**Visit report: indoor drone-soccer league**

The league plays in school and club halls and wants one ready-to-fly kit for new players: a radio-controlled quadcopter inside a ball-shaped cage, with its hand-held two-stick transmitter. Players now build their own, so teams meet with unequal aircraft. It would take 5,000 kits a year.

**The ball**
- 200 mm across by league rule; small features may stand out 10 mm at most.
- Under 250 g ready to fly, the limit of the lightest legal class.
- Flies on the clubs' own packs: three cells, 11.1 V, 550 mAh, 62 × 30 × 12 mm, 48 g, XT30 plug. Packs are changed between sets without opening the ball.
- Thrust at least 2.5 times its weight, and 4 minutes' hover on a pack.
- Collisions and falls are part of play. Take 100 N downward on the airframe for a fall from 1 m. Falls from 3 m happen in matches and must not break the frame.
- Halls reach 35 °C.
- Team-colour lights, seen from all round.
- The motors must stop at a switch, and when the radio link is lost.

**The transmitter**
- Fits a case pocket of 170 × 200 × 65 mm with aerial and sticks on.
- Bears a 30 N thumb on a stick at full throw.
- Controls the ball at 100 m and charges by USB-C.

**Our means**
We mould plastics and rubber, mill, turn, cut and bend sheet, and assemble electronics. Regular suppliers cover castings, forgings, extrusions, springs, heat treatment, plating and catalogue parts. Nobody in our chain cuts carbon-fibre laminate.

---

## What a match does to the ball

The 100 N case puts 25 N into each of four arms. I treat the cage as a simple support 100 mm from the centre, which is the harsher assumption. A flat landing from 3 m loads the arms far more and governs the frame.

The mass estimate is cage 56 g, frame 29, clear arms 23, motors 35, other parts 41, wires 3 and pack 48: 235 g, or 2.31 N.

## Four rotors in a 200 mm ball

| Choice | Taken | Alternative | Why it loses |
|---|---|---|---|
| Propeller | 63.5 mm, three blades | 76 mm | Motors must stand at least 53.9 mm from the centre; with 38.1 mm blades that leaves 4.6 mm inside the cage for every gap |
| | | 51 mm | Ideal hover power rises by 63.5/51, about 25% |
| Cage joint | At the equator | Upright joint | It cuts crown and base ring, and cannot clamp all four arms |
| Frame to cage | Moulded arms | Plate out to the eight cage screws | The blank grows from 96 to about 200 mm square, 4.3 times the area |
| Frame | 7075 plate | Carbon laminate | About 13 g lighter, but our chain cannot cut it |
| Stick centring | One sprung lever on two lobes | Two opposed springs | Centre then depends on two springs matching |

Motors stand 81 mm apart. The blade tips clear the cage by about 7.6 mm. A hard hit beside a motor can still push a rib into a blade, so propellers are wear parts. Collisions stay open: the ribs' give must be worked out against that gap, and the ribs thickened if they reach the blades.

## From cage to frame

Each clear arm ends in a bow with a 1.2 mm lip. The cage halves clamp the lips, and eight M2 screws pass through lugs and ears. The lugs stand 6.8 mm beyond the sphere.

The arm's stem has two flanges 2.2 mm thick and 10.4 mm high, giving a section modulus of 81 mm³. Beside the motor shoe the stress is 25 × 33/81 = 10 MPa.

The frame is a 2.5 mm cross whose arms taper from 26 to 12 mm. Where an arm leaves the centre it is 20.3 mm wide: 20.3 × 2.5²/6 = 21.1 mm³. At 100 N the stress there is 25 × 77/21.1 = 91 MPa, and just inside the motor pad, where the arm is 13.5 mm wide, 25 × 49/14.1 = 87 MPa.

A flat 3 m fall sets these sizes. With flanges 6.2 mm high (31 mm³) and frame arms tapering from 20 to 8 mm, I estimate about 100 N on each arm. That is 100 × 33/31 = 106 MPa in the clear arms, past polycarbonate's yield near 60 MPa, and 100 × 74/15.1 = 490 MPa in the frame, which yields near 500 MPa. Stiffer arms draw more load, as the root of their stiffness. Leaving out the cage's own give, I estimate that the arms as drawn yield 0.14 mm per newton against 0.22 mm for the slighter ones, so each takes 100 × √(0.22/0.14) = 125 N. The clear arms then see 125 × 33/81 = 51 MPa and the frame 125 × 77/21.1 = 456 MPa, 15% and 9% below yield. Drop tests must show a margin in both. Through the inner two motor screws the frame keeps only 9.4 mm of width (9.8 mm³). Carrying all the load alone, it would see 25 × 46/9.8 = 117 MPa at 100 N and 125 × 46/9.8 = 587 MPa in the 3 m fall, past yield. The share that the motor's foot and the shoe take must be worked out, and the pad widened if it is too small.

The 51 mm front port lets the 30 × 12 mm pack slide under the frame, into a strap that stays threaded.

## Rotor torque and current

The motors are 1404 size, wound for 4,800 rpm per volt, so they give 60/(2π × 4,800) = 2 mN m per ampere. Rated torque is 12 mN m and peak 20.

For these blades I estimate 1.8 N at 41,000 rpm and 7.4 A. That is 14.8 mN m, above the continuous rating, so full throttle is for bursts. Four rotors lift 7.2 N, 3.1 times the weight. Hover near 23,200 rpm needs 14.8 × (23.2/41)² = 4.7 mN m.

Two 2 × 5 × 2.5 mm ball bearings guide each shaft. Propeller torque passes from bell to hub through two M2 screws.

Hover draws an estimated 5.2 A. Using 80% of the pack gives 0.44/5.2 × 60 = 5.1 minutes. The flight controller holds total current to 30 A, the XT30's burst limit; its continuous limit is 15 A.

## Boards, heat and loose leads

Speed controller, flight controller and canopy share four M2 × 25 screws on a 20 mm square, with silicone grommets in both boards. The speed controller sits lowest. In still air I estimate 24 °C per watt and 1.6 W in hover, a rise of 38 °C; heavier current needs the rotors' air.

Three phase wires follow each arm. The arm lights' leads are tied to the frame 30 mm from the centre. The power leads leave downward and are tied to a rear arm, away from the blades.

## Two sticks in a hand-held case

The gimbals sit 78 mm apart in a case 147 mm wide. Each stick swings 27° both ways on two crossed axes, each read by a potentiometer.

Yaw, pitch and roll have the sprung lever. The spring gives about 2.3 N, which holds the centre with 2.3 × 18.3/16 × 6.5 = 17 N mm, or 0.54 N at the tip. Throttle has a steel friction leaf instead, set by a screw.

A 30 N thumb acts 31.5 mm from the pivot, and the stop meets the stick at 13.1 mm. The 3 mm stick sees 30 × 18.4/2.65 = 208 MPa there. Its weakest section is the 1.9 mm relief below the tip's thread, at 30 × 10.5/0.67 = 470 MPa, so it is hardened steel.

## Pieces and how they are made

Five thousand kits pay for moulds. The flat frame needs none, and the motor parts need turned fits.

| Pieces | Material | Process and its demand |
|---|---|---|
| Cage halves | PC-ABS | Moulded with four slides; opening walls lean to release |
| Arms | PC | Moulded, parted through the lip |
| Frame | 7075-T6 | Routed; 8 mm radii where arms meet the centre |
| Motor bases, bells | 6061-T6 | Turned, then milled; the bell's fits in one chucking |
| Motor shafts, sticks | Stainless 420 | Turned and hardened; shafts ground |
| Stick tips | 6061-T6 | Turned and knurled, crown notched |
| Canopy, gimbal housings and backs, cradle backs, stick blocks | PA6 | Moulded with draft |
| Cradles, power slider | Acetal | Moulded |
| Centring levers | PBT-GF30 | Moulded |
| Case shells | ABS | Moulded; five panel holes in the front one drilled in a jig |
| Keypad; pack pad; lens | Silicone; rubber; acrylic | Pressed; die-cut; laser-cut |
| Centring springs; friction leaf | Spring steel; stainless 301 | Wound; laser-cut |
| Circuit boards | FR4 | Placed and reflowed |

Bought parts include stators, magnet rings, bearings, propellers, receiver, display, potentiometers, toggles, aerial, transmitter cell, fuse and fasteners.

## Building it and opening it again

1. Press the shaft into each bell and the magnet ring onto it, and balance the rotor. Fit it to its base with shim and clip.
2. Fix the stack screws in the frame; add pad, strap, clear arms and motors.
3. Add light boards, speed controller, flight controller and canopy; tie the leads and fit the propellers.
4. Lay the airframe in the lower cage, close the upper one and tighten eight screws.
5. Fit toggles and aerial socket in the front shell, then display, keys, gimbals and board. Plug in the cell and close the case.

A pack change needs no tools. A propeller change means removing the eight cage screws.

## Check against the brief

| Target | Verdict |
|---|---|
| 5,000 a year | To be tested: 20,000 rotors need balancing |
| 200 mm ball, small features within 10 mm | Met: lugs stand out 6.8 mm, base ring and clear lips 1 mm or less |
| Under 250 g | To be tested: 235 g estimated, and the pull-out link and its leads, the retainer for leads and plug, and any thicker ribs or wider motor pads must fit in the 15 g left |
| Clubs' pack, changed with the ball shut | To be tested: the 30 × 12 mm pack passes the 51 mm port, but strap and plug must be worked through the openings |
| Thrust 2.5 times weight | To be tested: 3.1 estimated |
| 4 minutes' hover | To be tested: 5.1 estimated |
| 100 N on the airframe | To be tested: frame 91 MPa, or up to 117 at the motor screws, and arms 10 MPa, cage ribs unproved |
| 3 m fall | To be tested: clear arms 51 MPa and frame 456 MPa by estimate, 15% and 9% below yield; frame at the motor screws and cage ribs unproved |
| 35 °C hall | To be tested: speed controller near 73 °C in a still-air hover estimate |
| Lights seen all round | To be tested: four arm boards and a tail light |
| Motors stop | To be tested: arming toggle and lost link both command zero throttle |
| 170 × 200 × 65 mm pocket | Met: 147 × 179 × 55 mm |
| 30 N thumb | To be tested: stick 470 MPa, plastic pivots unproved |
| 100 m control | To be tested: 100 mW radio |
| USB-C charging | To be tested: the cell is meant to charge at 0.3 A |

Two more weak spots remain, and I accept only the first. Full throttle empties a pack in about a minute. The XT30 plug is the ball's only isolator.

A lead crushed in a collision could short the pack and start a fire. The red lead therefore has a 30 A fuse 3 mm from the ball's half of the XT30, and no ball may be sold without it. It passes the 30 A bursts. With an estimated 0.05 Ω in pack and leads, a short draws 11.1/0.05 = 220 A, seven times the fuse's rating, and opens it. The pack's own leads lie ahead of the fuse and must stay tucked in beside the pack. Nothing in the model holds them there, so that fire risk remains until a retainer for leads and plug is drawn.

Whoever plugs in a pack has fingers inside the cage with live motors: a safe pack change is missed. Before any kit ships, the red lead must also run through a pull-out link at the edge of the front port, fitted last and pulled first, so that the motors are dead while hands are inside; link and leads weigh a few grams. Still to be worked out are a seat that holds the link through collisions and leaves the pack its way in, and a route for its two leads clear of the blades. The model doesn't have the link yet.

design.py (build123d, millimetres) builds the pieces and their assembly, and ends with product, the parts list, where each made piece names the folder of its shop programs. Its other words: bodies: what moves as one, the first standing still; joins: how the copies of a body hold; joints: a tree, each at 0 in the pose drawn; stops: copies that meet at the end of a range; followers: pushed along until they touch; springs: their two ends; cables: drawn only; order: each copy with the way it comes from, and how far; show: about six seconds of the product at work; bends: pressed aside as the other moves; yearly: how many are made in a year; spec: the ratings, loads, sizes and flows of such a product; drives: what moves each axis; balances: it walks, flies, swims or balances; tolerances: datums, sizes and fits that matter, by piece. Part 1 of 3:

FILE: design.py
"""Drone-soccer kit: a quadcopter in a ball cage, and its two-stick transmitter."""
import functools
import math

from build123d import *


# ---- Cage. Each half is drawn dome up, z = 0 on the equator.
BALL_R, CAGE_WALL = 100, 1.7
EQUATOR = 84                        # above the floor
LIP = 1.2                           # the arms' clear lip between the halves
PORT_D, CROWN_D = 51, 42
CROWN_TOP = 97.3                    # a narrow flat for the gates
LUG_X, LUG_Y, LUG_D, LUG_TOP, LUG_SEAT = 37.5, 96, 7.4, 3.6, 1.8
LUG_POCKET = 4.1                    # holds an M2 nut by its flats
BASE_RING = [(51, 84), (56, 84), (56.2, 80.5), (54.4, 80.5), (54.2, 82.3), (51.1, 82.3)]
SHUT_OFF = 4                        # draft on the walls of openings and notches, where steel shuts on steel
# Openings of one eighth, in degrees of (longitude from a port, latitude).
EGG = [(0, 19.7), (4.5, 21), (7.9, 25.3), (10.6, 31.5), (13.2, 38.5), (15.3, 45), (15.4, 49.3), (12.6, 53.2), (7, 55.5), (0, 56.2)]
BIG_OVAL = [(12.3, 21), (13.1, 16.2), (15.6, 12.3), (20.3, 10.3), (26, 10.7), (32, 13.2), (37, 17.6), (41.2, 24), (43.8, 32), (43.7, 38),
            (41, 43), (36, 46), (31, 46.6), (25, 45.1), (19.9, 41.2), (16, 35), (13.3, 27.8)]
LOW_OVAL = [(20.2, 5.1), (22.2, 3.1), (27, 2.3), (34.5, 2.2), (40, 2.7), (43.1, 4.6), (43.9, 7.4), (42.7, 10.1), (39.3, 11.4), (34, 10.9),
            (28, 9.2), (22.6, 7.2)]
CROWN_OVAL = [(3.5, 70), (4.6, 66), (7.6, 61.5), (12.5, 57), (19.5, 53.1), (29, 49.9), (37.5, 48.8), (42.3, 50.6), (43.2, 55), (41.3, 61),
              (35.5, 66.6), (25, 70.8), (13, 72.8), (6, 72.4)]
COLLAR_GUSSET = [(4.3, 19.2), (10.8, 16.4), (10.6, 27)]
DIAGONAL_GUSSET = [(36.9, 13.7), (53.1, 13.7), (45, 27)]
SHOULDER_GUSSET = [(18.6, 42.6), (26.6, 48.2), (17.6, 51.6)]
KNOT_GUSSET = [(45, 41.4), (50.4, 47), (39.6, 47)]
CROWN_GUSSET = [(-7.6, 57.7), (7.6, 57.7), (0, 67)]
TOP_GUSSET = [(45, 59.5), (67, 74.6), (23, 74.6)]
COLLAR_SLOT = (16.3, 17.9, 22, 53)                      # from and to, off the port's axis and round it

# ---- Airframe, z = 0 on the equator
MOTOR_XY = 40.5
ARM_R = MOTOR_XY * math.sqrt(2)
ARM_ANGLES = (45, 315, 225, 135)    # rotors 1 to 4
FRAME_T = 2.5
FRAME_ROOT_W, FRAME_TIP_W = 26, 12   # an arm's taper, at the middle of the cross and at the motor
FRAME_PAD_R, FRAME_HALF = 7.5, 22
FRAME_CORNER_R = 8
STRAP_W, STRAP_T, STRAP_SLOT_W = 12, 1.2, 2.5
STACK, STACK_SINK = 20, 4.5         # 20 x 20 M2 board pattern; countersink for ISO 10642
M2_CLEAR, M2_NUT_T, CLIP_CLEAR = 2.2, 1.6, 4.6
SHOE_T, SHOE_WALL, STEM_W, STEM_T, BOW_IN, BOW_T = 1.3, 2.2, 12, 2.4, 92.5, 3.6
SHOE_WRAP = 3.0                     # the shoe's wall runs this far in past the motor's axis
SHOE_RIM, LEAD_GAP = 1.6, 4.8       # a rim round the motor's foot, open for its leads
FLANGE_W, FLANGE_H, FLANGE_FULL = 2.2, 5.2, 80          # each side of the stem, each way from its middle; full height out to this radius
LIGHT_L, LIGHT_W, LIGHT_T, LIGHT_R = 24, 7, 0.8, 80
LIGHT_PADS = [(-10.3, -2), (-10.3, 0), (-10.3, 2)]
LIGHT_LEAD_D, POWER_LEAD_D = 1.3, 2.2
TIE_W, TIE_T, TIE_HEAD, TIE_HEAD_H = 2.5, 1, 4.5, 3.7   # miniature cable tie
ARM_TIE_R, LEAD_TIE_R = 30, 38      # along an arm: for its light's lead, and for the power leads

# ---- Motor 1404, z = 0 under its foot
MOTOR_PCD = 9                       # four M2 on a 9 mm circle
FOOT_D, FOOT_T, FOOT_NOTCH_D, FOOT_NOTCH_R = 13, 2.4, 5, 7
TUBE_D, TUBE_TOP, TUBE_SHOULDER_D, TUBE_BORE = 6.5, 8.8, 6.9, 4.2
BEARING_ID, BEARING_OD, BEARING_W = 2, 5, 2.5                              # MR52ZZ
BEARING_SEAT = 5.02                                                        # room for retaining compound
STATOR_D, STATOR_H, STATOR_Z, TEETH, POLES = 14, 4, 4.8, 9, 12
RING_OD, RING_ID, RING_Z, RING_TOP = 17.6, 16.4, 3.9, 10.2
COLLAR_D, COLLAR_T = 3, 0.4                                                # the bell is pressed down to it
BELL_SPIGOT = TUBE_TOP + COLLAR_T
BELL_UNDER, BELL_RIM, BELL_TOP, BELL_HUB_D, BELL_BOSS_D = 10.1, 11, 12.4, 8.6, 3.2
SPIGOT_D, BORE_LEAD = RING_ID + 0.04, 0.3                                  # pressed into the flux ring
BELL_WINDOWS, WINDOW_R, WINDOW_W, WINDOW_SPAN = 4, 5.9, 2.7, 42
SHAFT_END, NOSE_D, NOSE_TOP = -1.5, 1.5, 15.9
LAND_TOP, LAND_LEAD = BELL_TOP - 0.1, 0.5                                  # a cone leads the shaft into the bell
SHAFT_RUN_D, SHAFT_PRESS_D = 1.995, 2.025                                  # in the bearings, and pressed into the bell
SHIM_T, CLIP_T, CLIP_GROOVE_D, CLIP_GROOVE_W = 0.2, 0.4, 1.5, 0.5          # DIN 6799 1.5
PROP_SCREWS = 5                     # T-mount: 1.5 bore, two M2 screws 5 apart
PROP_HUB_D, PROP_HUB_H, BLADES = 8.8, 4, 3
# radius, middle of the chord, chord in plan, rise of the leading edge over the trailing one, height, thickness
BLADE = [(3, 0, 4.6, 2.2, 2, 1.5), (7, 0.2, 6, 2.8, 2, 1.3), (12, 0.4, 8, 3, 2, 1.1), (18, 0.2, 9, 2.8, 2.1, 0.95),
         (24, -0.4, 8.2, 2.1, 2.4, 0.8), (28.5, -1.2, 6.2, 1.4, 2.6, 0.6), (31.5, -2.2, 3, 0.6, 2.7, 0.4)]
# The aerofoil: place along the chord from the trailing edge to the nose, and share of the thickness there
AEROFOIL = [(-1, 0), (-0.5, 0.42), (0, 0.85), (0.4, 1), (0.75, 0.8), (0.93, 0.42), (1, 0)]
BLADE_EDGE = 0.2

# ---- Stack and pack, z = 0 on the equator
BOARD_T, GROMMET_HOLE = 1.6, 3
GROMMET_D, GROMMET_LOW, GROMMET_HIGH = 4.6, 2.8, 2.2
GROMMET_H = GROMMET_LOW + BOARD_T + GROMMET_HIGH
STACK_Z = FRAME_T / 2 + M2_NUT_T    # on the nuts that make the four screws fast in the frame
ESC_Z = STACK_Z + GROMMET_LOW
FC_Z = ESC_Z + GROMMET_H
CANOPY_Z = STACK_Z + 2 * GROMMET_H
ESC_W, ESC_FRONT, ESC_REAR, FC_W = 42, -17, 19, 30
PHASE_X, PHASE_Y = 19.4, (2.1, 6.3, 10.5)
HORN_X, HORN_END = 15, 31                               # two horns cradle the capacitor and carry the inlet
INLET_X, INLET_Y, INLET_HOLE = 10.5, 27.5, 2.4
CAP_D, CAP_L, CAP_PITCH, CAP_HOLE, CAP_Y = 8, 12, 3.5, 0.9, 16.3
FC_LIGHT_X, FC_LIGHT_Y = 13.7, (-1.8, 0, 1.8)
FC_TAIL_Y = (3.9, 5.7, 7.5)
FC_RADIO_X, FC_RADIO_Y = (-6, -4.6, 4.6, 6), -7.9
HARNESS_WAYS, HARNESS_PITCH = 7, 1                      # JST SH
CANOPY_W, CANOPY_D, CANOPY_H, CANOPY_WALL, CANOPY_FOOT = 24, 11.4, 19, 1.2, 1.6
CANOPY_RIBS = (-7.2, -2.4, 2.4, 7.2)
TAIL_Z = 6.5                        # the tail light, in line with the rear port
CANOPY_HOLE_X = (-5, 5)             # for the receiver's wires
PACK_W, PACK_L, PACK_H, PAD_T = 30, 62, 12, 1.5
PAD_W, PAD_L, PAD_R, PAD_HOLE = 29.4, 38, 2, 3
PACK_TOP = -FRAME_T / 2 - PAD_T
STRAP_X = PACK_W / 2 + STRAP_T / 2
STRAP_TAIL = [(14, 0.2, -3, -0.4), (27, -3, 0.6, -1.4), (29, 0.5, 1.6, 0.5), (21, 2.4, 0, 1.1)]     # inside corners, and their way out
PLUG_AT = (22.5, -6, -23.6)
FUSE_D, FUSE_L = 4.4, 12

# ---- Transmitter: x across, y up from the grips' tips, z toward the pilot, z = 0 on the parting
TX_AT, TX_TURN, TX_LEAN = (165, -67.5), -3, 8
TX_WALL, TX_FRONT, TX_REAR = 2.2, 15, 22
# Half outline: at the parting (x, y), and at the edge of the flat face (x, y)
OUTLINE = [(0, 32, 0, 39), (10, 32, 8.5, 39.3), (19, 31.2, 19, 39), (27.5, 26.3, 29, 35.5), (36, 16.8, 37.5, 28), (44, 7.7, 44.5, 21.5),
           (51, 2, 50, 17.5), (57.5, 0, 54, 16.3), (63.5, 2.5, 57.5, 17.5), (68.7, 9, 60.3, 21), (72.2, 18.5, 62.3, 27), (73.6, 31, 63.5, 35.5),
           (73.2, 46, 64, 47), (71.2, 62, 63.3, 61), (68.6, 75, 61.8, 73), (66.3, 83.5, 60.3, 81), (64.2, 88, 58.8, 84.6),
           (60, 91, 55.5, 86.8), (51, 95.6, 47.5, 90.3), (38, 101, 36, 94.3), (24, 104.4, 23, 97.3), (12, 105.6, 11.5, 98.6), (0, 106, 0, 99)]
# Sections of a shell: share of its depth, and share of the way from the parting's outline to the face's
FRONT_ROWS = [(0, 0), (0.2, 0.035), (0.4, 0.115), (0.59, 0.25), (0.76, 0.43), (0.89, 0.63), (0.96, 0.82), (1, 1)]
REAR_ROWS = [(0, 0), (0.22, 0.042), (0.44, 0.084), (0.64, 0.135), (0.8, 0.27), (0.91, 0.5), (0.97, 0.76), (1, 1)]
SOLE = 0.4                          # flat under each grip
PANEL = [(15.3, 30.6), (15.3, 76), (21, 86), (20, 111.5)]
PANEL_TOP, PANEL_BEVEL = 17.5, 2.2
REAR_PANEL = 0.6
GRIP_LINE = [(66.5, 9.5), (63.5, 12), (59.5, 18), (55.8, 27), (54.6, 35), (56, 43), (59.5, 50.5), (61.8, 57), (62.4, 63), (63.2, 67), (65.5, 68.7),
             (68, 69.3)]
GIMBAL_X, GIMBAL_Y, PIVOT_Z = 39, 63.5, 1
WELL_D, DISH_D = 34, 44
DISPLAY_Y, DISPLAY_W, DISPLAY_H = 93, 27, 13.4
LENS_W, LENS_H, LENS_T, DISPLAY_T = 30, 17, 1, 3.4
KEYS_Y, KEYS_W, KEY_PITCH = 43.5, 14.4, 7
KEY_RIDGES = (-2, 0, 2)
KEY_STEM_END, KEY_SQUEEZE = 2.9, 0.3                    # 0.4 over the switches; the legs are squeezed
TOGGLES = [(38.3, 101.8, 19), (53.3, 95.4, 26)]         # seat, and lean outward
TOGGLE_PANEL, TOGGLE_BUSH, SMA_D = 2.6, 5, 6.35         # M5 bush; SMA 1/4-36
TOGGLE_PIVOT, TOGGLE_MOUTH, TOGGLE_THROW, BAT_D = 0.9, 2.4, 14, 1.6
TOGGLE_L, TOGGLE_W, TOGGLE_SEAT_R = 8.2, 5.2, 4.8
SMA_FLATS, SMA_HOLE, SMA_OUT, SMA_GRIP, SMA_LUG = 8, 6.5, 7.2, 5.2, 6.5
SMA_CHEEK_T, SMA_CHEEK_L = 1.9, 3   # two ribs key the socket; the end of one takes the gate
KEY_PLAY, LUG_PLAY = 0.1, 0.1       # each side of a keyed body, and round a lug in the rear shell's notch
ANTENNA_L = 65.5
CASE_SCREWS = [(57, 15), (63, 37), (26, 95)]
MAIN_Z = 1.6
MAIN_OUTLINE = [(12, 33.2), (15.4, 36.6), (15.4, 100), (14.4, 101)]
MAIN_SCREWS = [(11.6, 53.5), (11.6, 80)]
MAIN_PLUG_X, STICK_PLUG_Y, TOGGLE_PLUG_Y = 12, (61, 69.5), 92
CELL_PLUG, DISPLAY_PLUG, COAX_PLUG = (-10.5, 44), (0, 76), (4.5, 96.5)
RADIO_W, RADIO_L, RADIO_T, RADIO_Y = 14.8, 18, 2.7, 90  # the radio module
USB_W, USB_H = 9.6, 3.8             # USB-C
USB_GRIP_W, USB_GRIP_H, USB_SUNK = 13, 6.8, 1.1         # a recess for the USB-C plug's 12.35 x 6.5 body
SWITCH_Y, SWITCH_FRONT, SWITCH_BACK, SWITCH_W, SWITCH_H = 35.55, -1.6, 1, 6.7, 1.4      # a PCM12 slide switch
SWITCH_PINS, SWITCH_TABS, SWITCH_PEGS, PEG_HOLE = (-2.25, 0.75, 2.25), (-1.43, 0.78), (1.5, -0.33), 0.9       # its land pattern
KNOB_W, KNOB_L, KNOB_TRAVEL = 1.3, 1.5, 1.5
SLIDER_W, SLIDER_PROUD, SLIDER_Z, SLIDER_T = 5, 1.2, 3.9, 2
SLIDER_FLANGE = 8.8
CELL_W, CELL_L, CELL_T, CELL_Y = 25, 40, 6, 79
CELL_PLAY, CELL_SEAT_LEAN = 0.3, 30                     # round the cell on the floor of its seat, whose sides lean
BUZZER_Y, GRILLE_D, GRILLE_PITCH = 53.5, 1.8, 3.6

# ---- Gimbal, origin where its two axes cross
THROW = 27
BARREL_R, BARREL_HALF, BARREL_WALL = 11, 12.5, 1.5
BARREL_RINGS = (9.2, 11)
FACE_Z, FACE_T, FACE_D = 9.8, 1.6, 36
STOP_H, STOP_HALF, STOP_OUT = 1.4, 11, 10               # the bars that the stick meets at full throw
BOX_X, BOX_Y, BOX_IN_X, BOX_IN_Y = 15.8, 13.2, 12.8, 11.6
GIMBAL_SCREWS = [(x, y) for x in (-15, 15) for y in (-16.5, 16.5)]
HOUSING_SCREWS = [(0, -15), (0, 15)]
CUP_FLOOR, BACK_T = 1.6, 4
HOUSING_PILOT, CRADLE_PILOT, PILOT_L, PILOT_PLAY = 3.4, 3.1, 0.8, 0.04      # spigots on the screw bosses line up the split bearings
PILOT_SLOT = 0.5                    # the second spigot's seat is this much longer than wide
TRUNNION_D, PIVOT_D, RUNNING = 4, 3.6, 0.2
POT_W, POT_T, POT_ROTOR_D, POT_SHAFT_D, POT_FLAT = 9, 2.5, 5.4, 3, 1       # 9 mm hollow-shaft potentiometer, D 3 x 2.5
POT_PRESS, POT_CRUSH, POT_SEAT = 0.03, 0.04, 4.5        # tight on each side: the shaft in the rotor, and the seat's ribs on the body
POT_SHAFT_LIMITS = [-0.035, 0.035]                      # the D shafts stay tight in the rotors at their smallest
CRADLE_POT_X, STICK_POT_Y, CRADLE_RIB = 16.1, 5.2, 2.8
# Centring, x along the lever. The lobes lie so that each gives the lever the same swing.
LOBE_R, LOBE_NEAR, LOBE_FAR, CAM_W, CAM_RELIEF = 1.2, 2.8, -6.5, 3.6, 0.2
LEVER_W, LEVER_T, LEVER_PLAY, LEVER_SWING = 4, 2.4, 0.35, 11.2
FULCRUM_X, FULCRUM_Z, FULCRUM_D, FULCRUM_L = 9.5, -LOBE_R - LEVER_T / 2, 2, 6.8
PITCH_LEVER_X = -19
SPRING_X, SPRING_D, SPRING_WIRE, SPRING_COILS, SPRING_FREE, SPRING_FITTED = -8.8, 3.8, 0.4, 7, 11, 8.5
SPRING_TOP = -LOBE_R - LEVER_T
SPRING_FLOOR = SPRING_TOP - SPRING_FITTED
TROUGH_HALF, TROUGH_DEEP, TROUGH_WALL = 3.5, 4.5, 1.2
LEVER_FLOOR = SPRING_TOP - 4        # of the gap in the spring's cup that the lever swings in
FORK_SLOT, FORK_H = 1.2, 2.2        # grips the lead of the potentiometer that swings with the cradle
CRADLE_SCREWS = [(8.7, -6.2), (-8.7, 6.2)]
CRADLE_PLATE, DRUM_R = 2, 9
LEAF_X, LEAF_Y, LEAF_W, LEAF_T, LEAF_HOLE, LEAF_PRESS = 10.8, 13.6, 5.4, 0.3, 2, 0.35
LEAF_SET = 0.8                      # one post is this much short: its screw sets the throttle's drag
STICK_D, STICK_END_D, STICK_FOOT, BLOCK_TOP, TIP_Z, STICK_THREAD = 3, 2.5, 0.2, 7.5, 21, 7
TIP_D, TIP_L, TIP_DISH_D = 6.5, 10.5, 4.6
TIP_TEETH, TIP_NOTCH = 10, 0.5
TIP_RINGS, TIP_RING_W, TIP_RING_D = (3, 5.5), 0.8, 5.6

UP = (Align.CENTER, Align.CENTER, Align.MIN)
DOWN = (Align.CENTER, Align.CENTER, Align.MAX)
CUT = Mode.SUBTRACT


def sin(a):
    return math.sin(math.radians(a))


def cos(a):
    return math.cos(math.radians(a))


def tan(a):
    return math.tan(math.radians(a))


def both(points):
    """The points, and their twins on the other side."""
    return [(s * p[0], *p[1:]) for s in (1, -1) for p in points]


def post(at, d, z0, z1, draft=0.0, mode=Mode.ADD):
    """Round posts or holes of diameter d at z0, which narrow toward z1."""
    end = d - 2 * abs(z1 - z0) * math.tan(math.radians(draft))
    low, high = (d, end) if z1 > z0 else (end, d)
    with Locations(*[(x, y, min(z0, z1)) for x, y in at]):
        if draft:
            return Cone(low / 2, high / 2, abs(z1 - z0), align=UP, mode=mode)
        return Cylinder(d / 2, abs(z1 - z0), align=UP, mode=mode)


def block(x0, x1, y0, y1, z0, z1, draft=0.0, r=0.0, mode=Mode.ADD):
    """A block or pocket with that outline at z0, which narrows toward z1."""
    sections = []
    for z, less in ((z0, 0), (z1, abs(z1 - z0) * math.tan(math.radians(draft)))):
        with BuildSketch(Plane(origin=((x0 + x1) / 2, (y0 + y1) / 2, z)), mode=Mode.PRIVATE) as s:
            w, h = abs(x1 - x0) - 2 * less, abs(y1 - y0) - 2 * less
            RectangleRounded(w, h, r - less) if r > less else Rectangle(w, h)
        sections.append(s.sketch)
    if draft and r:
        return loft(sections, ruled=True, mode=mode)
    return extrude(sections[0], abs(z1 - z0), dir=(0, 0, math.copysign(1, z1 - z0)), taper=draft, mode=mode)


def pin(start, way, d, length, mode=Mode.ADD):
    """A plain round along any direction."""
    with Locations(Plane(origin=start, z_dir=way)):
        return Cylinder(d / 2, length, align=UP, mode=mode)


def turned(profile, mode=Mode.ADD):
    """A profile of (radius, z), revolved about z."""
    with BuildSketch(Plane.XZ, mode=Mode.PRIVATE) as s:
        with BuildLine():
            Polyline(*profile, close=True)
        make_face()
    return revolve(s.sketch, Axis.Z, mode=mode)


# ================================================================ cage
SIDE_PULL, POLAR_PULL = "side", "polar"


def on_ball(longitude, latitude):
    return Vector(sin(longitude) * cos(latitude), -cos(longitude) * cos(latitude), sin(latitude))


def oval(points):
    curve = Edge.make_spline([Vector(*p) for p in points], periodic=True)
    return [on_ball((p := curve @ (k / 40)).X, p.Y) for k in range(40)]


def rounded_corners(corners, r):
    """Points round a small polygon on the ball, its corners rounded."""
    middle = sum(corners, Vector()).normalized()
    flat = Plane(origin=middle * BALL_R, z_dir=middle)
    rim = Wire.make_polygon([flat.to_local_coords(c * (BALL_R / c.dot(middle))) for c in corners])
    rim = Face(rim).fillet_2d(r, rim.vertices()).outer_wire()
    steps = [(e, max(4, round(e.length / 1.5))) for e in rim.order_edges()]
    return [flat.from_local_coords(e @ (k / n)).normalized() for e, n in steps for k in range(n)]


def gusset(points, r=1.0):
    return rounded_corners([on_ball(*p) for p in points], r)


def collar_slot():
    near, far, a, b = COLLAR_SLOT
    spot = lambda off, turn: Vector(sin(off) * cos(turn), -cos(off), sin(off) * sin(turn))
    mid, steps = (near + far) / 2, [a + 1.2 + (b - a - 2.4) * k / 10 for k in range(11)]
    return [*(spot(near, t) for t in steps), spot(near + 0.25, b - 0.2), spot(mid, b), spot(far - 0.25, b - 0.2),
            *(spot(far, t) for t in steps[::-1]), spot(far - 0.25, a + 0.2), spot(mid, a), spot(near + 0.25, a + 0.2)]


def arcs_of(ring, run, count=4):
    """A smooth closed line through the ring's points, in a few arcs."""
    n, ring = len(ring), ring + ring[:2]
    step = [b - a for a, b in zip(run, run[1:])]
    heading = lambda k: ((ring[k + 1] - ring[k]) * (step[k - 1] / step[k]) + (ring[k] - ring[(k - 1) % n]) * (step[k] / step[k - 1])) / (step[k] + step[k - 1])
    ends = [k * n // count for k in range(count + 1)]
    return [Edge.make_spline(ring[a:b + 1], [heading(a), heading(b % n)], parameters=run[a:b + 1], scale=False) for a, b in zip(ends, ends[1:])]


def opening(rim, pull, shy=0.0):
    """The steel of one opening. Its walls are radial, and lean only as far as the slide or the cavity needs to draw."""
    middle, leans, shifts = sum(rim, Vector()).normalized(), [], []
    sense = math.copysign(1, sum(a.cross(b).dot(middle) for a, b in zip(rim, rim[1:] + rim[:1])))
    for before, p, after in zip(rim[-1:] + rim, rim, rim[1:] + rim[:1]):
        inward = p.cross((after - p).normalized() + (p - before).normalized()).normalized() * sense
        way = Vector(0, 0, 1) if pull == POLAR_PULL else Vector(1, 0, 0) if p.X > -p.Y else Vector(0, -1, 0)
        lean = (sin(SHUT_OFF) - inward.dot(way)) / p.dot(way)
        leans.append(inward * -(lean + math.hypot(lean, 0.1)) / 2)
        shifts.append(inward * shy)
    rise = lambda r: [p * r + shift + lean * (r - BALL_R + 0.75 * CAGE_WALL) for p, lean, shift in zip(rim, leans, shifts)]
    inner, outer = rise(BALL_R - CAGE_WALL - 0.3), rise(BALL_R + 0.3)
    flat = lambda ring, level: [p * (level / p.dot(middle)) for p in ring]
    run = [0.0]
    for a, b in zip(rim, rim[1:] + rim[:1]):
        run.append(run[-1] + (b - a).length * BALL_R)
    rings = (flat(inner, 0.85 * BALL_R), inner, outer, flat(outer, 1.03 * BALL_R))
    return Solid.make_loft([Wire(arcs_of(ring, run)) for ring in rings], ruled=True)


@functools.cache
def cage_openings(crown, shy=0.0):
    """Every opening of a half; the lower half ends at its base ring, short of the crown's."""
    side, polar = (lambda rim: opening(rim, SIDE_PULL, shy)), (lambda rim: opening(rim, POLAR_PULL))
    paired = [side(oval(BIG_OVAL)), side(oval(LOW_OVAL)), polar(oval(CROWN_OVAL)), side(gusset(COLLAR_GUSSET)), polar(gusset(SHOULDER_GUSSET, 1.2)),
              side(collar_slot())]
    single = [side(oval(EGG + [(-a, b) for a, b in EGG[-2:0:-1]])), side(gusset(DIAGONAL_GUSSET, 1.4)), polar(gusset(KNOT_GUSSET, 1.2)),
              Solid.make_cone(PORT_D / 2 - 0.3, PORT_D / 2 + 0.3, 12, Plane(origin=(0, -90, 0), x_dir=(0, 0, -1), z_dir=(0, -1, 0)))]
    if crown:
        single += [polar(gusset(CROWN_GUSSET, 1.2)), polar(gusset(TOP_GUSSET, 1.4))]
    quarter = single + paired + [s.mirror(Plane.YZ) for s in paired]
    return [s.rotate(Axis.Z, a) for a in range(0, 360, 90) for s in quarter]


def cage_lugs():
    """Eight lugs, each with an open seat for a screw head or a nut; they draw along their port's axis."""
    with BuildPart(mode=Mode.PRIVATE) as lugs:
        for x in (-LUG_X, LUG_X):
            block(x - LUG_D / 2, x + LUG_D / 2, -LUG_Y - LUG_D / 2, -LUG_Y + 11, LIP / 2, LUG_TOP, r=LUG_D / 2 - 0.1)
            block(x - LUG_POCKET / 2, x + LUG_POCKET / 2, -LUG_Y - 8, -LUG_Y + 2.4, LUG_SEAT, LUG_TOP, r=1.5, mode=CUT)
            post([(x, -LUG_Y)], M2_CLEAR, 0, LUG_TOP, mode=CUT)
    return [s.rotate(Axis.Z, a) for a in range(0, 360, 90) for s in lugs.part.solids()]


def cage_dome(crown, hollow=True, shy=0.0):
    """A half ball with its lugs and openings; shy makes the side openings smaller."""
    with BuildPart(mode=Mode.PRIVATE) as dome:
        Sphere(BALL_R)
        split(bisect_by=Plane.XY.offset(LIP / 2))
        add(cage_lugs())
        if hollow:
            Sphere(BALL_R - CAGE_WALL, mode=CUT)
        if crown:
            split(bisect_by=Plane.XY.offset(CROWN_TOP), keep=Keep.BOTTOM)
            post([(0, 0)], CROWN_D + 0.4, CROWN_TOP - 3, BALL_R, SHUT_OFF, CUT)
        else:
            post([(0, 0)], 2 * BASE_RING[1][0] - 2, EQUATOR - 8, BALL_R + 1, mode=CUT)
        add(cage_openings(crown, shy), mode=CUT)
    return dome.part


@functools.cache
def make_upper_cage():
    with BuildPart() as cage:
        add(cage_dome(True))
    return cage.part


@functools.cache
def make_lower_cage():
    with BuildPart() as cage:
        add(cage_dome(False))
        turned(BASE_RING)
    return cage.part


# ================================================================ airframe
MOTOR_HOLES = [(MOTOR_PCD / 2 * cos(a), MOTOR_PCD / 2 * sin(a)) for a in (45, 135, 225, 315)]
STACK_HOLES = [(x * STACK / 2, y * STACK / 2) for x in (-1, 1) for y in (-1, 1)]
EAR_R, EAR_ANGLE = math.hypot(LUG_X, LUG_Y), 45 - math.degrees(math.atan2(LUG_X, LUG_Y))


def frame_outline():
    with BuildSketch(mode=Mode.PRIVATE) as outline:
        Rectangle(2 * FRAME_HALF, 2 * FRAME_HALF)
        with PolarLocations(0, len(ARM_ANGLES), ARM_ANGLES[0]):
            Polygon((0, -FRAME_ROOT_W / 2), (ARM_R, -FRAME_TIP_W / 2), (ARM_R, FRAME_TIP_W / 2), (0, FRAME_ROOT_W / 2), align=None)
        fillet([v for v in outline.vertices() if math.hypot(v.X, v.Y) < ARM_R - 2 * FRAME_PAD_R], FRAME_CORNER_R)
        with GridLocations(2 * MOTOR_XY, 2 * MOTOR_XY, 2, 2):
            Circle(FRAME_PAD_R)
        fillet([v for v in outline.vertices() if ARM_R - 2 * FRAME_PAD_R < math.hypot(v.X, v.Y) < ARM_R], FRAME_CORNER_R)
    return outline.sketch


def frame_holes():
    """(x, y, diameter) of each round hole."""
    motors = [(x * cos(a) - y * sin(a), x * sin(a) + y * cos(a), d) for a in ARM_ANGLES
              for x, y, d in [(ARM_R, 0, CLIP_CLEAR), *((ARM_R + u, v, M2_CLEAR) for u, v in MOTOR_HOLES)]]
    return motors + [(x, y, M2_CLEAR) for x, y in STACK_HOLES]


def make_frame():
    """The black cross. The strap passes through its two slots."""
    with BuildPart() as frame:
        extrude(frame_outline(), FRAME_T / 2, both=True)
        with BuildSketch():
            for x, y, d in frame_holes():
                with Locations((x, y)):
                    Circle(d / 2)
            with GridLocations(2 * STRAP_X, 0, 2, 1):
                SlotOverall(STRAP_W + 3, STRAP_SLOT_W, rotation=90)
        extrude(amount=FRAME_T, both=True, mode=CUT)
        with Locations(*[(x, y, -FRAME_T / 2) for x, y in STACK_HOLES]):
            Cone(STACK_SINK / 2, 0, STACK_SINK / 2, align=UP, mode=CUT)
    return frame.part


def sector(r0, r1, half):
    with BuildSketch(mode=Mode.PRIVATE) as s:
        Circle(r1)
        Circle(r0, mode=CUT)
        Polygon((0, 0), (2 * r1 * cos(half), -2 * r1 * sin(half)), (2 * r1 * cos(half), 2 * r1 * sin(half)), align=None, mode=Mode.INTERSECT)
    return s.sketch


def make_arm():
    """Clear arm along x: a shoe over the frame's tip, a flanged stem, and a bow whose lip and ears the cage halves clamp."""
    inner, shoe, seat = BALL_R - CAGE_WALL - 0.25, FRAME_PAD_R + 0.15, FRAME_T / 2 + SHOE_T
    with BuildPart() as arm:
        with BuildSketch() as plan:
            add(sector(BOW_IN, inner, 28))
            with Locations(((ARM_R + BOW_IN + 2) / 2, 0)):
                Rectangle(BOW_IN + 2 - ARM_R, STEM_W)
            with Locations((ARM_R, 0)):
                Circle(shoe + SHOE_WALL)
            fillet([v for v in plan.vertices() if abs(abs(v.Y) - STEM_W / 2) < 0.01], 6)
        extrude(amount=BOW_T / 2, both=True)
        block(ARM_R, BOW_IN, FLANGE_W - STEM_W / 2, STEM_W / 2 - FLANGE_W, STEM_T / 2, FLANGE_H, mode=CUT)
        for z0, z1, draft in ((0, BOW_T / 2, 0), (BOW_T / 2, seat + SHOE_RIM, 2), (-BOW_T / 2, -FLANGE_H, 2)):
            post([(ARM_R, 0)], 2 * (shoe + SHOE_WALL), z0, z1, draft)
        block(ARM_R, BOW_IN, FLANGE_W - STEM_W / 2, STEM_W / 2 - FLANGE_W, -STEM_T / 2, -FLANGE_H, mode=CUT)
        with BuildSketch(*(Plane.XZ.offset(s * (STEM_W - FLANGE_W) / 2) for s in (-1, 1))):
            half = [(ARM_R, FLANGE_H), (FLANGE_FULL, FLANGE_H), (BOW_IN, BOW_T / 2)]
            Polygon(*[(x, -z) for x, z in half], *half[::-1], align=None)
        extrude(amount=FLANGE_W / 2, both=True)
        with BuildSketch():
            add(sector(BOW_IN + 1, BALL_R + 0.5, 29.5))
            for a in (-EAR_ANGLE, EAR_ANGLE):
                with PolarLocations(EAR_R - 2, 1, a):
                    SlotCenterToCenter(4, LUG_D)
                with PolarLocations(EAR_R, 1, a):
                    Circle(M2_CLEAR / 2, mode=CUT)
        extrude(amount=LIP / 2, both=True)
        post([(ARM_R, 0)], 2 * shoe, FRAME_T / 2, -FLANGE_H, -1, CUT)
        block(ARM_R - 12, ARM_R - SHOE_WRAP, -12, 12, FRAME_T / 2, -FLANGE_H, -1, mode=CUT)
        post([(ARM_R, 0)], FOOT_D + 0.4, seat, FLANGE_H + 0.1, mode=CUT)
        block(ARM_R - 12, ARM_R, -LEAD_GAP / 2, LEAD_GAP / 2, seat, seat + SHOE_RIM, mode=CUT)
        post([(ARM_R + x, y) for x, y in MOTOR_HOLES], M2_CLEAR, 0, 4, mode=CUT)
        post([(ARM_R, 0)], CLIP_CLEAR, 0, 4, mode=CUT)
    return arm.part


def make_light_board():
    """Four lights; one board is taped under each arm's stem, and a fifth on the canopy is the tail light"""
    with BuildPart() as board:
        block(-LIGHT_L / 2, LIGHT_L / 2, -LIGHT_W / 2, LIGHT_W / 2, 0, LIGHT_T, r=1)
    return board.part


def arm_edge(r):
    """Half the width of the frame's arm, at the wider side of a tie that lies at that radius."""
    return (FRAME_ROOT_W + (FRAME_TIP_W - FRAME_ROOT_W) * (r - TIE_W / 2) / ARM_R) / 2


def make_tie(r, lead_d, leads):
    """A cable tie, drawn tight and trimmed, its head beneath the frame. It holds leads against the arm's edge, on the side of +y"""
    width, middle = 2 * arm_edge(r) + leads * lead_d, leads * lead_d / 2
    with BuildPart() as tie:
        for grow, mode in ((TIE_T, Mode.ADD), (0, CUT)):
            with BuildSketch(Plane.YZ) as loop:
                with Locations((middle, 0)):
                    Rectangle(width + 2 * grow, FRAME_T + 2 * grow)
                fillet(loop.vertices().group_by(Axis.X)[-1], lead_d / 2 + grow)
                if grow:
                    fillet(loop.vertices().group_by(Axis.X)[0], grow)
            extrude(amount=TIE_W / 2, both=True, mode=mode)
        block(-TIE_HEAD / 2, TIE_HEAD / 2, middle - TIE_HEAD / 2, middle + TIE_HEAD / 2, -FRAME_T / 2, -FRAME_T / 2 - TIE_HEAD_H, r=0.5)
    return tie.part


def make_arm_tie():
    return make_tie(ARM_TIE_R, LIGHT_LEAD_D, 1)


def make_lead_tie():
    return make_tie(LEAD_TIE_R, POWER_LEAD_D, 2)


# ================================================================ motor and propeller
def make_motor_base():
    with BuildPart() as base:
        r, seat, bore = TUBE_D / 2, BEARING_SEAT / 2, TUBE_BORE / 2
        turned([(seat + 0.2, 0), (FOOT_D / 2 - 0.3, 0), (FOOT_D / 2, 0.3), (FOOT_D / 2, FOOT_T), (TUBE_SHOULDER_D / 2, FOOT_T),
                (TUBE_SHOULDER_D / 2, STATOR_Z), (r, STATOR_Z), (r, TUBE_TOP - 0.2), (r - 0.2, TUBE_TOP), (seat + 0.2, TUBE_TOP), (seat, TUBE_TOP - 0.2),
                (seat, TUBE_TOP - BEARING_W), (bore, TUBE_TOP - BEARING_W), (bore, BEARING_W), (seat, BEARING_W), (seat, 0.2)])
        post(MOTOR_HOLES, 2, 0, FOOT_T, mode=CUT)
        # Four notches let air up to the coils, and the leads out
        post([(FOOT_NOTCH_R * cos(a), FOOT_NOTCH_R * sin(a)) for a in range(0, 360, 90)], FOOT_NOTCH_D, 0, FOOT_T, mode=CUT)
    return base.part


def make_stator():
    """Nine-tooth stack of 0.2 mm laminations"""
    with BuildPart() as stator:
        with BuildSketch(Plane.XY.offset(STATOR_Z)):
            Circle(STATOR_D / 2)
            Circle(STATOR_D / 2 - 0.5, mode=CUT)
            with PolarLocations(STATOR_D / 2, TEETH, 180 / TEETH):
                Rectangle(2, 1, mode=CUT)
            with PolarLocations(5.2, TEETH):
                Rectangle(2.9, 1.2)
            Circle(4.2)
            Circle(TUBE_D / 2 + 0.015, mode=CUT)
        extrude(amount=STATOR_H)
    return stator.part


def make_winding():
    """Nine coils, three to a phase, and the ring of their connections"""
    with BuildPart() as winding:
        with BuildSketch(Plane.YZ.offset(4.35), mode=Mode.PRIVATE) as turns:
            with Locations((0, STATOR_Z + STATOR_H / 2)):
                RectangleRounded(2.8, STATOR_H + 2, 1.1)
                Rectangle(1.2, STATOR_H, mode=CUT)
        coil = extrude(turns.sketch, 1.95, mode=Mode.PRIVATE)
        with PolarLocations(0, TEETH):
            add(coil)
        turned([(4.5, STATOR_Z - 1.3), (5.7, STATOR_Z - 1.3), (5.7, STATOR_Z - 0.7), (4.5, STATOR_Z - 0.7)])
    return winding.part


def make_magnet_ring():
    """Steel flux ring with its twelve magnets."""
    with BuildPart() as ring:
        with BuildSketch(Plane.XY.offset(STATOR_Z - 0.25)):
            Circle(RING_ID / 2 + 0.1)
            Circle(STATOR_D / 2 + 0.2, mode=CUT)
            with PolarLocations(RING_ID / 2, POLES):
                Rectangle(3, 0.6, mode=CUT)
        extrude(amount=STATOR_H + 0.5)
        turned([(RING_ID / 2, RING_Z), (RING_OD / 2, RING_Z), (RING_OD / 2, RING_TOP), (RING_ID / 2, RING_TOP)])
    return ring.part


def make_bell():
    with BuildPart() as bell:
        spigot = SPIGOT_D / 2
        turned([(1 + BORE_LEAD, BELL_SPIGOT), (BELL_BOSS_D / 2, BELL_SPIGOT), (BELL_BOSS_D / 2, BELL_UNDER), (spigot - 0.8, BELL_UNDER),
                (spigot - 0.8, BELL_SPIGOT), (spigot - 0.15, BELL_SPIGOT), (spigot, BELL_SPIGOT + 0.15), (spigot, RING_TOP), (RING_OD / 2, RING_TOP),
                (RING_OD / 2, BELL_RIM), (BELL_HUB_D / 2, BELL_TOP), (1, BELL_TOP), (1, BELL_SPIGOT + BORE_LEAD)])
        post([(x * PROP_SCREWS / 2, 0) for x in (-1, 1)], 2, BELL_UNDER, BELL_TOP, mode=CUT)
        with BuildSketch(Plane.XY.offset(BELL_UNDER)):
            for k in range(BELL_WINDOWS):
                with BuildLine(mode=Mode.PRIVATE) as path:
                    CenterArc((0, 0), WINDOW_R, 45 + 360 * k / BELL_WINDOWS - WINDOW_SPAN / 2, WINDOW_SPAN)
                SlotArc(path.wire(), WINDOW_W)
        extrude(amount=4, mode=CUT)
    return bell.part


CLIP_Z = -SHIM_T - 0.05 - CLIP_T


def make_motor_shaft():
    """Its collar stops the bell and stands on the upper bearing, so the end float is set by this piece and the shim"""
    with BuildPart() as shaft:
        r, press, groove, nose = SHAFT_RUN_D / 2, SHAFT_PRESS_D / 2, CLIP_GROOVE_D / 2, NOSE_D / 2
        turned([(0, SHAFT_END), (r - 0.2, SHAFT_END), (r, SHAFT_END + 0.2), (r, CLIP_Z), (groove, CLIP_Z), (groove, CLIP_Z + CLIP_GROOVE_W),
                (r, CLIP_Z + CLIP_GROOVE_W), (r, TUBE_TOP), (COLLAR_D / 2, TUBE_TOP), (COLLAR_D / 2, BELL_SPIGOT), (press, BELL_SPIGOT),
                (press, LAND_TOP - LAND_LEAD), (nose, LAND_TOP), (nose, NOSE_TOP - 0.2), (nose - 0.2, NOSE_TOP), (0, NOSE_TOP)])
    return shaft.part


def ring_of(inner, outer, height):
    with BuildPart() as ring:
        post([(0, 0)], outer, 0, height)
        post([(0, 0)], inner, 0, height, mode=CUT)
    return ring.part


def make_bearing_inner():
    with BuildPart() as ring:
        w = BEARING_W
        turned([(BEARING_ID / 2, 0), (1.55, 0), (1.55, w / 2 - 0.4), (1.3, w / 2 - 0.4), (1.3, w / 2 + 0.4), (1.55, w / 2 + 0.4), (1.55, w), (BEARING_ID / 2, w)])
    return ring.part


def make_bearing_outer():
    """With its shields, and its balls as one ring."""
    with BuildPart() as ring:
        w = BEARING_W
        half = [(1.32, w / 2 - 0.38), (1.6, w / 2 - 0.38), (1.6, 0.15), (2.1, 0.15), (2.1, 0), (BEARING_OD / 2, 0)]
        turned(half + [(r, w - z) for r, z in half[::-1]])
    return ring.part


def make_shim():
    return ring_of(2.05, 3.1, SHIM_T)


def make_clip():
    with BuildPart() as clip:
        with BuildSketch():
            Circle(2)
            Circle(CLIP_GROOVE_D / 2, mode=CUT)
            Polygon((0, 0.64), (0, -0.64), (0.5, -0.64), (2.2, -1.2), (2.2, 1.2), (0.5, 0.64), align=None, mode=CUT)
        extrude(amount=CLIP_T)
    return clip.part


def camber(row, hand, share):
    """A point on a blade section's mean line; share runs from -1 at the trailing edge to 1 at the leading one."""
    r, middle, chord, rise, height, _ = row
    return Vector(r, hand * (middle + share * chord / 2), height + share * rise / 2 + 0.035 * chord * (1 - share * share))


def blade(hand):
    sections = []
    for row in BLADE:
        skin = lambda side: [camber(row, hand, s) + Vector(0, 0, side * (BLADE_EDGE + full * (row[5] - BLADE_EDGE)) / 2) for s, full in AEROFOIL]
        top, under, run = skin(1), skin(-1), [-math.sqrt(1 - s) for s, _ in AEROFOIL]
        sections.append(Wire([Edge.make_spline(top, parameters=run), Edge.make_line(top[-1], under[-1]),
                              Edge.make_spline(under, parameters=run), Edge.make_line(under[0], top[0])]))
    return Solid.make_loft(sections)


def make_propeller(hand):
    """The trade's 63.5 mm three-blade T-mount propeller, a wear part; hand 1 lifts as it turns anticlockwise, seen from above."""
    with BuildPart() as propeller:
        post([(0, 0)], PROP_HUB_D, 0, PROP_HUB_H, 0.6)
        with PolarLocations(0, BLADES, 90):
            add(blade(hand))
        post([(0, 0)], NOSE_D + 0.05, 0, PROP_HUB_H, mode=CUT)
        post([(x * PROP_SCREWS / 2, 0) for x in (-1, 1)], M2_CLEAR - 0.1, 0, PROP_HUB_H, mode=CUT)
    return propeller.part


def make_propeller_ccw():
    return make_propeller(1)


def make_propeller_cw():
    return make_propeller(-1)


# ================================================================ stack, canopy and pack
def speed_controller_outline():
    with BuildSketch(mode=Mode.PRIVATE) as outline:
        half = [(ESC_W / 2, ESC_FRONT), (ESC_W / 2, ESC_REAR), (HORN_X, ESC_REAR), (HORN_X, HORN_END), (CAP_D / 2, HORN_END), (CAP_D / 2, ESC_REAR)]
        Polygon(*half, *[(-x, y) for x, y in half[::-1]], align=None)
        fillet(outline.vertices().filter_by(lambda v: abs(v.X) > CAP_D), 2)
        fillet(outline.vertices().filter_by(lambda v: abs(v.X) < CAP_D), 1)
    return outline.sketch


def make_speed_controller():
    with BuildPart() as board:
        extrude(speed_controller_outline(), BOARD_T)
        post(STACK_HOLES, GROMMET_HOLE, 0, BOARD_T, mode=CUT)
        post(both([(INLET_X, INLET_Y)]), INLET_HOLE, 0, BOARD_T, mode=CUT)
        post(both([(CAP_PITCH / 2, CAP_Y)]), CAP_HOLE, 0, BOARD_T, mode=CUT)
    return board.part


def make_flight_controller():
    with BuildPart() as board:
        block(-FC_W / 2, FC_W / 2, -FC_W / 2, FC_W / 2, 0, BOARD_T, r=2)
        post(STACK_HOLES, GROMMET_HOLE, 0, BOARD_T, mode=CUT)
    return board.part


def make_grommet():
    with BuildPart() as grommet:
        r, waist, top = GROMMET_D / 2, GROMMET_HOLE / 2, GROMMET_LOW + BOARD_T
        turned([(1, 0), (r - 0.4, 0), (r, 0.4), (r, GROMMET_LOW), (waist, GROMMET_LOW), (waist, top), (r, top), (r, GROMMET_H - 0.4),
                (r - 0.4, GROMMET_H), (1, GROMMET_H)])
    return grommet.part


def make_capacitor():
    """Lies between the speed controller's horns, below the USB plug's way, its leads bent down into the board; z = 0 on the board's underside"""
    with BuildPart() as capacitor:
        axis, start = BOARD_T + 0.6, ESC_REAR + 0.5 - CAP_Y
        pin((0, start, axis), (0, 1, 0), CAP_D, CAP_L)
        fillet(capacitor.edges().filter_by(GeomType.CIRCLE), 0.6)
        for x in (-CAP_PITCH / 2, CAP_PITCH / 2):
            pin((x, -0.4, axis), (0, 1, 0), 0.6, start + 1)
            post([(x, 0)], CAP_HOLE - 0.1, -0.6, axis + 0.4)
    return capacitor.part


def make_canopy():
    """A ribbed tower on four feet; it shelters the receiver, and carries its aerial and the tail light."""
    w, d, t = CANOPY_W / 2, CANOPY_D / 2, CANOPY_WALL
    with BuildPart() as canopy:
        for x in (-STACK / 2, STACK / 2):
            block(x - 3.2, x + 3.2, -STACK / 2 - 3.2, STACK / 2 + 3.2, 0, CANOPY_FOOT, r=3)
        block(-w, w, -d, d, 0, CANOPY_H, 1, r=2)
        fillet(canopy.edges().group_by(Axis.Z)[-1], 1)
        for x in CANOPY_RIBS:
            block(x - 0.75, x + 0.75, -d - 1.4, 0, 0, CANOPY_H - 1.5, 0.7)
            block(x - 0.75, x + 0.75, 0, d + 1, 0, TAIL_Z - LIGHT_W / 2 - 0.05, 0.7)       # a shelf for the tail light
        block(t - w, w - t, t - d, d - t, 0, CANOPY_H - t, 1, r=1, mode=CUT)
        post(STACK_HOLES, M2_CLEAR, 0, CANOPY_FOOT, mode=CUT)
        post([(x, -1.5) for x in CANOPY_HOLE_X], 3.4, CANOPY_H - 3, CANOPY_H, mode=CUT)
    return canopy.part


def make_receiver():
    """Sleeved board, with its tape at y = 0"""
    with BuildPart() as receiver:
        Box(17, 3, 11, align=(Align.CENTER, Align.MAX, Align.MIN))
        fillet(receiver.edges().filter_by(Axis.X), 0.6)
    return receiver.part

def make_pack_pad():
    """Keeps the pack from sliding; a hex key reaches the stack screws through its holes"""
    with BuildPart() as pad:
        block(-PAD_W / 2, PAD_W / 2, -PAD_L / 2, PAD_L / 2, 0, PAD_T, r=PAD_R)
        post(STACK_HOLES, PAD_HOLE, 0, PAD_T, mode=CUT)
    return pad.part


def make_pack():
    with BuildPart() as pack:
        Box(PACK_W, PACK_L, PACK_H, align=DOWN)
        fillet(pack.edges().filter_by(Axis.Y).group_by(Axis.Z)[0], 5)
        fillet(pack.faces().filter_by(Axis.Y).edges(), 0.8)
    return pack.part


def make_strap():
    """Hook-and-loop strap round pack and frame; its free end is folded back."""
    low, high, t = PACK_TOP - PACK_H, FRAME_T / 2, STRAP_T
    with BuildPart() as strap:
        for grow, mode in ((t, Mode.ADD), (0, CUT)):
            with BuildSketch(Plane.XZ) as loop:
                with Locations((0, (low + high) / 2)):
                    Rectangle(PACK_W + 2 * grow, high - low + 2 * grow)
                fillet(loop.vertices().group_by(Axis.Y)[0], 5 + grow)
                fillet(loop.vertices().group_by(Axis.Y)[-1], 0.3 + grow)
            extrude(amount=STRAP_W / 2, both=True, mode=mode)
        with BuildSketch(Plane.XZ):
            for grow, mode in ((t, Mode.ADD), (0, CUT)):
                Polygon(*[(x + grow * u, low + z + grow * v) for x, z, u, v in STRAP_TAIL], align=None, mode=mode)
            fillet([v for v in vertices() if v.X > 20], 1)
        extrude(amount=STRAP_W / 2, both=True)
    return strap.part


def make_power_plug():
    """A mated XT30 pair in its black sleeves, along y."""
    with BuildPart() as plug:
        Box(5.6, 22, 10.2)
        chamfer(plug.edges().filter_by(Axis.Y).group_by(Axis.Z)[0], 1.6)
        with BuildSketch(Plane.XZ):
            Rectangle(7, 12)
            Rectangle(5, 8, mode=CUT)
        extrude(amount=0.2, both=True, mode=CUT)
    return plug.part


def make_fuse():
    """Sleeved, in the red power lead, along y."""
    with BuildPart() as fuse:
        pin((0, 0, 0), (0, 1, 0), FUSE_D, FUSE_L)
    return fuse.part


# ================================================================ standard parts
def pan_screw(d, length, head, high, point=0.0):
    with BuildPart() as screw:
        tip = [(0.2, -length), (d / 2, point - length)] if point else [(d / 2 - 0.24, -length), (d / 2, 0.24 - length)]
        turned([(0, -length), *tip, (d / 2, 0), (head / 2, 0), (head / 2, 0.45 * high), (0.42 * head, 0.8 * high), (0.3 * head, high), (0, high)])
        for a in (0, 90):
            with Locations((0, 0, high)):
                Box(0.5 * head, 0.12 * head, 0.55 * high, rotation=(0, 0, a), align=DOWN, mode=CUT)
    return screw.part


def machine_screw(length):
    return pan_screw(2, length, 4, 1.6)


def tapping_screw(d, length):
    return pan_screw(d, length, round(1.9 * d, 1), round(0.83 * d, 2), 0.8 * d)


def sunk_screw(length):
    with BuildPart() as screw:
        turned([(0, -length), (0.8, -length), (1, 0.2 - length), (1, -1.24), (2.24, 0), (0, 0)])
        with BuildSketch():
            RegularPolygon(0.65, 6, major_radius=False)
        extrude(amount=-0.88, mode=CUT)
    return screw.part


def cap_screw(length):
    with BuildPart() as screw:
        turned([(0, -length), (0.76, -length), (1, 0.24 - length), (1, 0), (1.9, 0), (1.9, 1.8), (1.75, 2), (0, 2)])
        with BuildSketch(Plane.XY.offset(2)):
            RegularPolygon(0.75, 6, major_radius=False)
        extrude(amount=-1.1, mode=CUT)
    return screw.part


def hex_nut(d, flats, high, collar=0.0):
    with BuildPart() as nut:
        with BuildSketch():
            RegularPolygon(flats / 2, 6, major_radius=False)
        extrude(amount=high)
        corner = flats / 2 / cos(30) + 0.02
        turned([(0, 0), (flats / 2 - 0.02, 0), (corner, 0.25), (corner, high - 0.25), (flats / 2 - 0.02, high), (0, high)], Mode.INTERSECT)
        if collar:
            turned([(0, high), (1.9, high), (1.6, high + collar), (0, high + collar)])
        post([(0, 0)], d, 0, high + collar, mode=CUT)
    return nut.part


# ================================================================ transmitter case
GIMBAL_FACE = PIVOT_Z + FACE_Z
PANEL_UNDER = PANEL_TOP - TX_WALL
MAIN_TOP = MAIN_Z + BOARD_T
CELL_FLOOR = TX_WALL - TX_REAR - REAR_PANEL
GIMBAL_BOSSES = [(s * GIMBAL_X + x, GIMBAL_Y + y) for s in (-1, 1) for x, y in GIMBAL_SCREWS]
ANTENNA_Y = PANEL[-1][1]
KEYS = [(x * KEY_PITCH / 2, KEYS_Y + y * KEY_PITCH / 2) for x in (-1, 1) for y in (-1, 1)]


def case_line(share, z, inset=0.0, face_inset=0.0):
    """The case's outline at one level, that share of the way from the parting's to the face's."""
    rows = OUTLINE + [(-a, b, -c, d) for a, b, c, d in OUTLINE[-2:0:-1]]
    rim, face, points = [Vector(*r[:2]) for r in rows], [Vector(*r[2:]) for r in rows], []
    for k, p in enumerate(rim):
        along = (rim[(k + 1) % len(rim)] - p).normalized() + (p - rim[k - 1]).normalized()
        inward = Vector(-along.Y, along.X).normalized()
        points.append((p + inward * inset) * (1 - share) + (face[k] + inward * face_inset) * share + Vector(0, 0, z))
    run = [0.0]
    for a, b in zip(rim, rim[1:] + rim[:1]):
        run.append(run[-1] + (b - a).length)
    return Wire(Edge.make_spline(points, periodic=True, parameters=run))


@functools.cache
def case_body(side, wall=0.0):
    """The front (side 1) or rear (side -1) half as one solid; with a wall, the room inside it."""
    rows, depth = (FRONT_ROWS, TX_FRONT) if side > 0 else (REAR_ROWS, TX_REAR)
    return Solid.make_loft([case_line(share, side * z * (depth - wall), wall, 0.35 * wall) for z, share in rows])


@functools.cache
def panel_body(side, wall=0.0):
    """The raised centre panel, and its plainer twin on the back."""
    top = (PANEL_TOP if side > 0 else TX_REAR + REAR_PANEL) - wall
    sections = []
    for z, inset in ((0, wall), (top - 2.5 + 0.4 * wall, wall + 0.5), (top, 0.5 + PANEL_BEVEL + 0.6 * wall)):
        half = [(x - inset, y + inset * (k == 0) - inset * (k == 3)) for k, (x, y) in enumerate(PANEL)]
        with BuildSketch(Plane.XY.offset(side * z), mode=Mode.PRIVATE) as section:
            Polygon(*half, *[(-x, y) for x, y in half[::-1]], align=None)
            fillet(section.vertices(), max(3 - wall, 1))
        sections.append(section.sketch.faces()[0].outer_wire())
    return Solid.make_loft(sections, ruled=True)


def toggle_seats():
    """For each toggle, a plane on its seat, z out of the case."""
    return [Plane(origin=(s * x, y, 0), x_dir=(0, 0, 1), z_dir=(s * sin(a), cos(a), 0)) for s in (-1, 1) for x, y, a in TOGGLES]


def toggle_backs():
    """The flats that the toggles' shoulders bear on, with the core's draft"""
    return [Location(seat) * Pos(TOGGLE_L / 2, 0, -TOGGLE_PANEL) * Rot(0, 0.6, 0) * Pos(-TOGGLE_L / 2, 0, 0) for seat in toggle_seats()]


def cheeks(width, thick, y0, y1, z, draft):
    """Two ribs that key a body of that width against turning, from the parting to z"""
    with BuildPart(mode=Mode.PRIVATE) as ribs:
        for s in (-1, 1):
            block(s * (width / 2 + KEY_PLAY), s * (width / 2 + KEY_PLAY + thick), y0, y1, 0, z, draft)
    return ribs.part


def aerial_cheeks(z, draft):
    return cheeks(SMA_FLATS, SMA_CHEEK_T, ANTENNA_Y - TX_WALL - SMA_CHEEK_L, ANTENNA_Y - 1, z, draft)


def panel_lugs():
    """The front shell reaches past the parting round each toggle and the aerial socket, so that their nuts clamp it alone"""
    with BuildPart(mode=Mode.PRIVATE) as lugs:
        block(-SMA_LUG, SMA_LUG, ANTENNA_Y - TX_WALL, ANTENNA_Y, 0, -SMA_LUG, 0.6)
        block(-SMA_LUG, SMA_LUG, ANTENNA_Y - TX_WALL - 1, ANTENNA_Y + 1, 0, -SMA_LUG, SHUT_OFF, mode=Mode.INTERSECT)
        with Locations(*toggle_seats()):
            Cylinder(TOGGLE_SEAT_R, TOGGLE_PANEL, rotation=(0, 0, 90), align=DOWN)
        with Locations(*toggle_backs()):
            Box(12, 12, 1, align=DOWN, mode=CUT)
        with Locations(*(Location(seat) * Rot(0, -0.6, 0) for seat in toggle_seats())):
            Box(12, 12, 1, align=UP, mode=CUT)
        split(bisect_by=Plane.XY, keep=Keep.BOTTOM)
        add(aerial_cheeks(-SMA_LUG, 0.6))
    return lugs.part


def lug_notches():
    """Their room in the rear shell."""
    with BuildPart(mode=Mode.PRIVATE) as notches:
        with Locations(*(seat.offset(2) for seat in toggle_seats())):
            Cylinder(TOGGLE_SEAT_R + LUG_PLAY, TOGGLE_PANEL + 4, rotation=(0, 0, 90), align=DOWN)
        with Locations(*(Location(seat.offset(1.4)) * Rot(0, -SHUT_OFF, 0) for seat in toggle_seats())):
            Box(12, 12, 1.5, align=UP, mode=CUT)
        block(-SMA_LUG - LUG_PLAY, SMA_LUG + LUG_PLAY, ANTENNA_Y - TX_WALL - 1, ANTENNA_Y + 1, 0, -SMA_LUG - LUG_PLAY, SHUT_OFF)
    return notches.part


def panel_holes():
    """The holes for the toggles' bushes and the aerial socket: seat, diameter and wall of each."""
    aerial = Plane(origin=(0, ANTENNA_Y, 0), x_dir=(0, 0, 1), z_dir=(0, 1, 0))
    return [*((seat, TOGGLE_BUSH + 0.2, TOGGLE_PANEL) for seat in toggle_seats()), (aerial, SMA_HOLE, TX_WALL)]


def rim_band(outer, inner, z0, z1, short=0.0):
    """A band along the parting, round the grips and up the flanks."""
    with BuildPart(mode=Mode.PRIVATE) as band:
        extrude(Face(case_line(0, z0, outer), [case_line(0, z0, inner)]), z1 - z0, dir=(0, 0, 1))
        block(-PANEL[2][0] - short, PANEL[2][0] + short, 20, 120, z0 - 1, z1 + 1, mode=CUT)
        block(-80, 80, 84 - short, 120, z0 - 1, z1 + 1, mode=CUT)
    return band.part


def rebate():
    return rim_band(1.05, 2.9, -1, 1.4)


def tongue():
    return rim_band(1.15, 2.1, 0, 1.2, 0.5)


@functools.cache
def case_outside(side):
    """A shell's outer form; the front one has the round seats of the toggles."""
    with BuildPart(mode=Mode.PRIVATE) as form:
        add(case_body(side))
        add(panel_body(side))
        if side > 0:
            with Locations(*toggle_seats()):
                Cylinder(TOGGLE_SEAT_R, 4, rotation=(0, 0, 90), align=DOWN)
        split(bisect_by=Plane.XY, keep=Keep.TOP if side > 0 else Keep.BOTTOM)
        if side > 0:
            for x in (-GIMBAL_X, GIMBAL_X):
                with Locations((x, GIMBAL_Y, GIMBAL_FACE + 1)):
                    Cone(WELL_D / 2, DISH_D / 2 + 1.55, TX_FRONT - GIMBAL_FACE, align=UP, mode=CUT)
        split(bisect_by=Plane(origin=(0, SOLE, 0), z_dir=(0, cos(TX_LEAN), sin(TX_LEAN)) if side < 0 else (0, cos(1), -sin(1))))
    return form.part


def grip_lines():
    """The fine groove that runs in from each flank, round the gimbal's dish and down the grip."""
    with BuildPart(mode=Mode.PRIVATE) as lines:
        with BuildSketch(Plane.XY.offset(4)):
            with BuildLine():
                for s in (-1, 1):
                    Spline(*[(s * x, y) for x, y in GRIP_LINE])
            trace(line_width=0.8)
        extrude(amount=TX_FRONT, dir=(0, 0, 1))
        add(case_body(1).translate((0, 0, -0.4)), mode=CUT)
    return lines.part
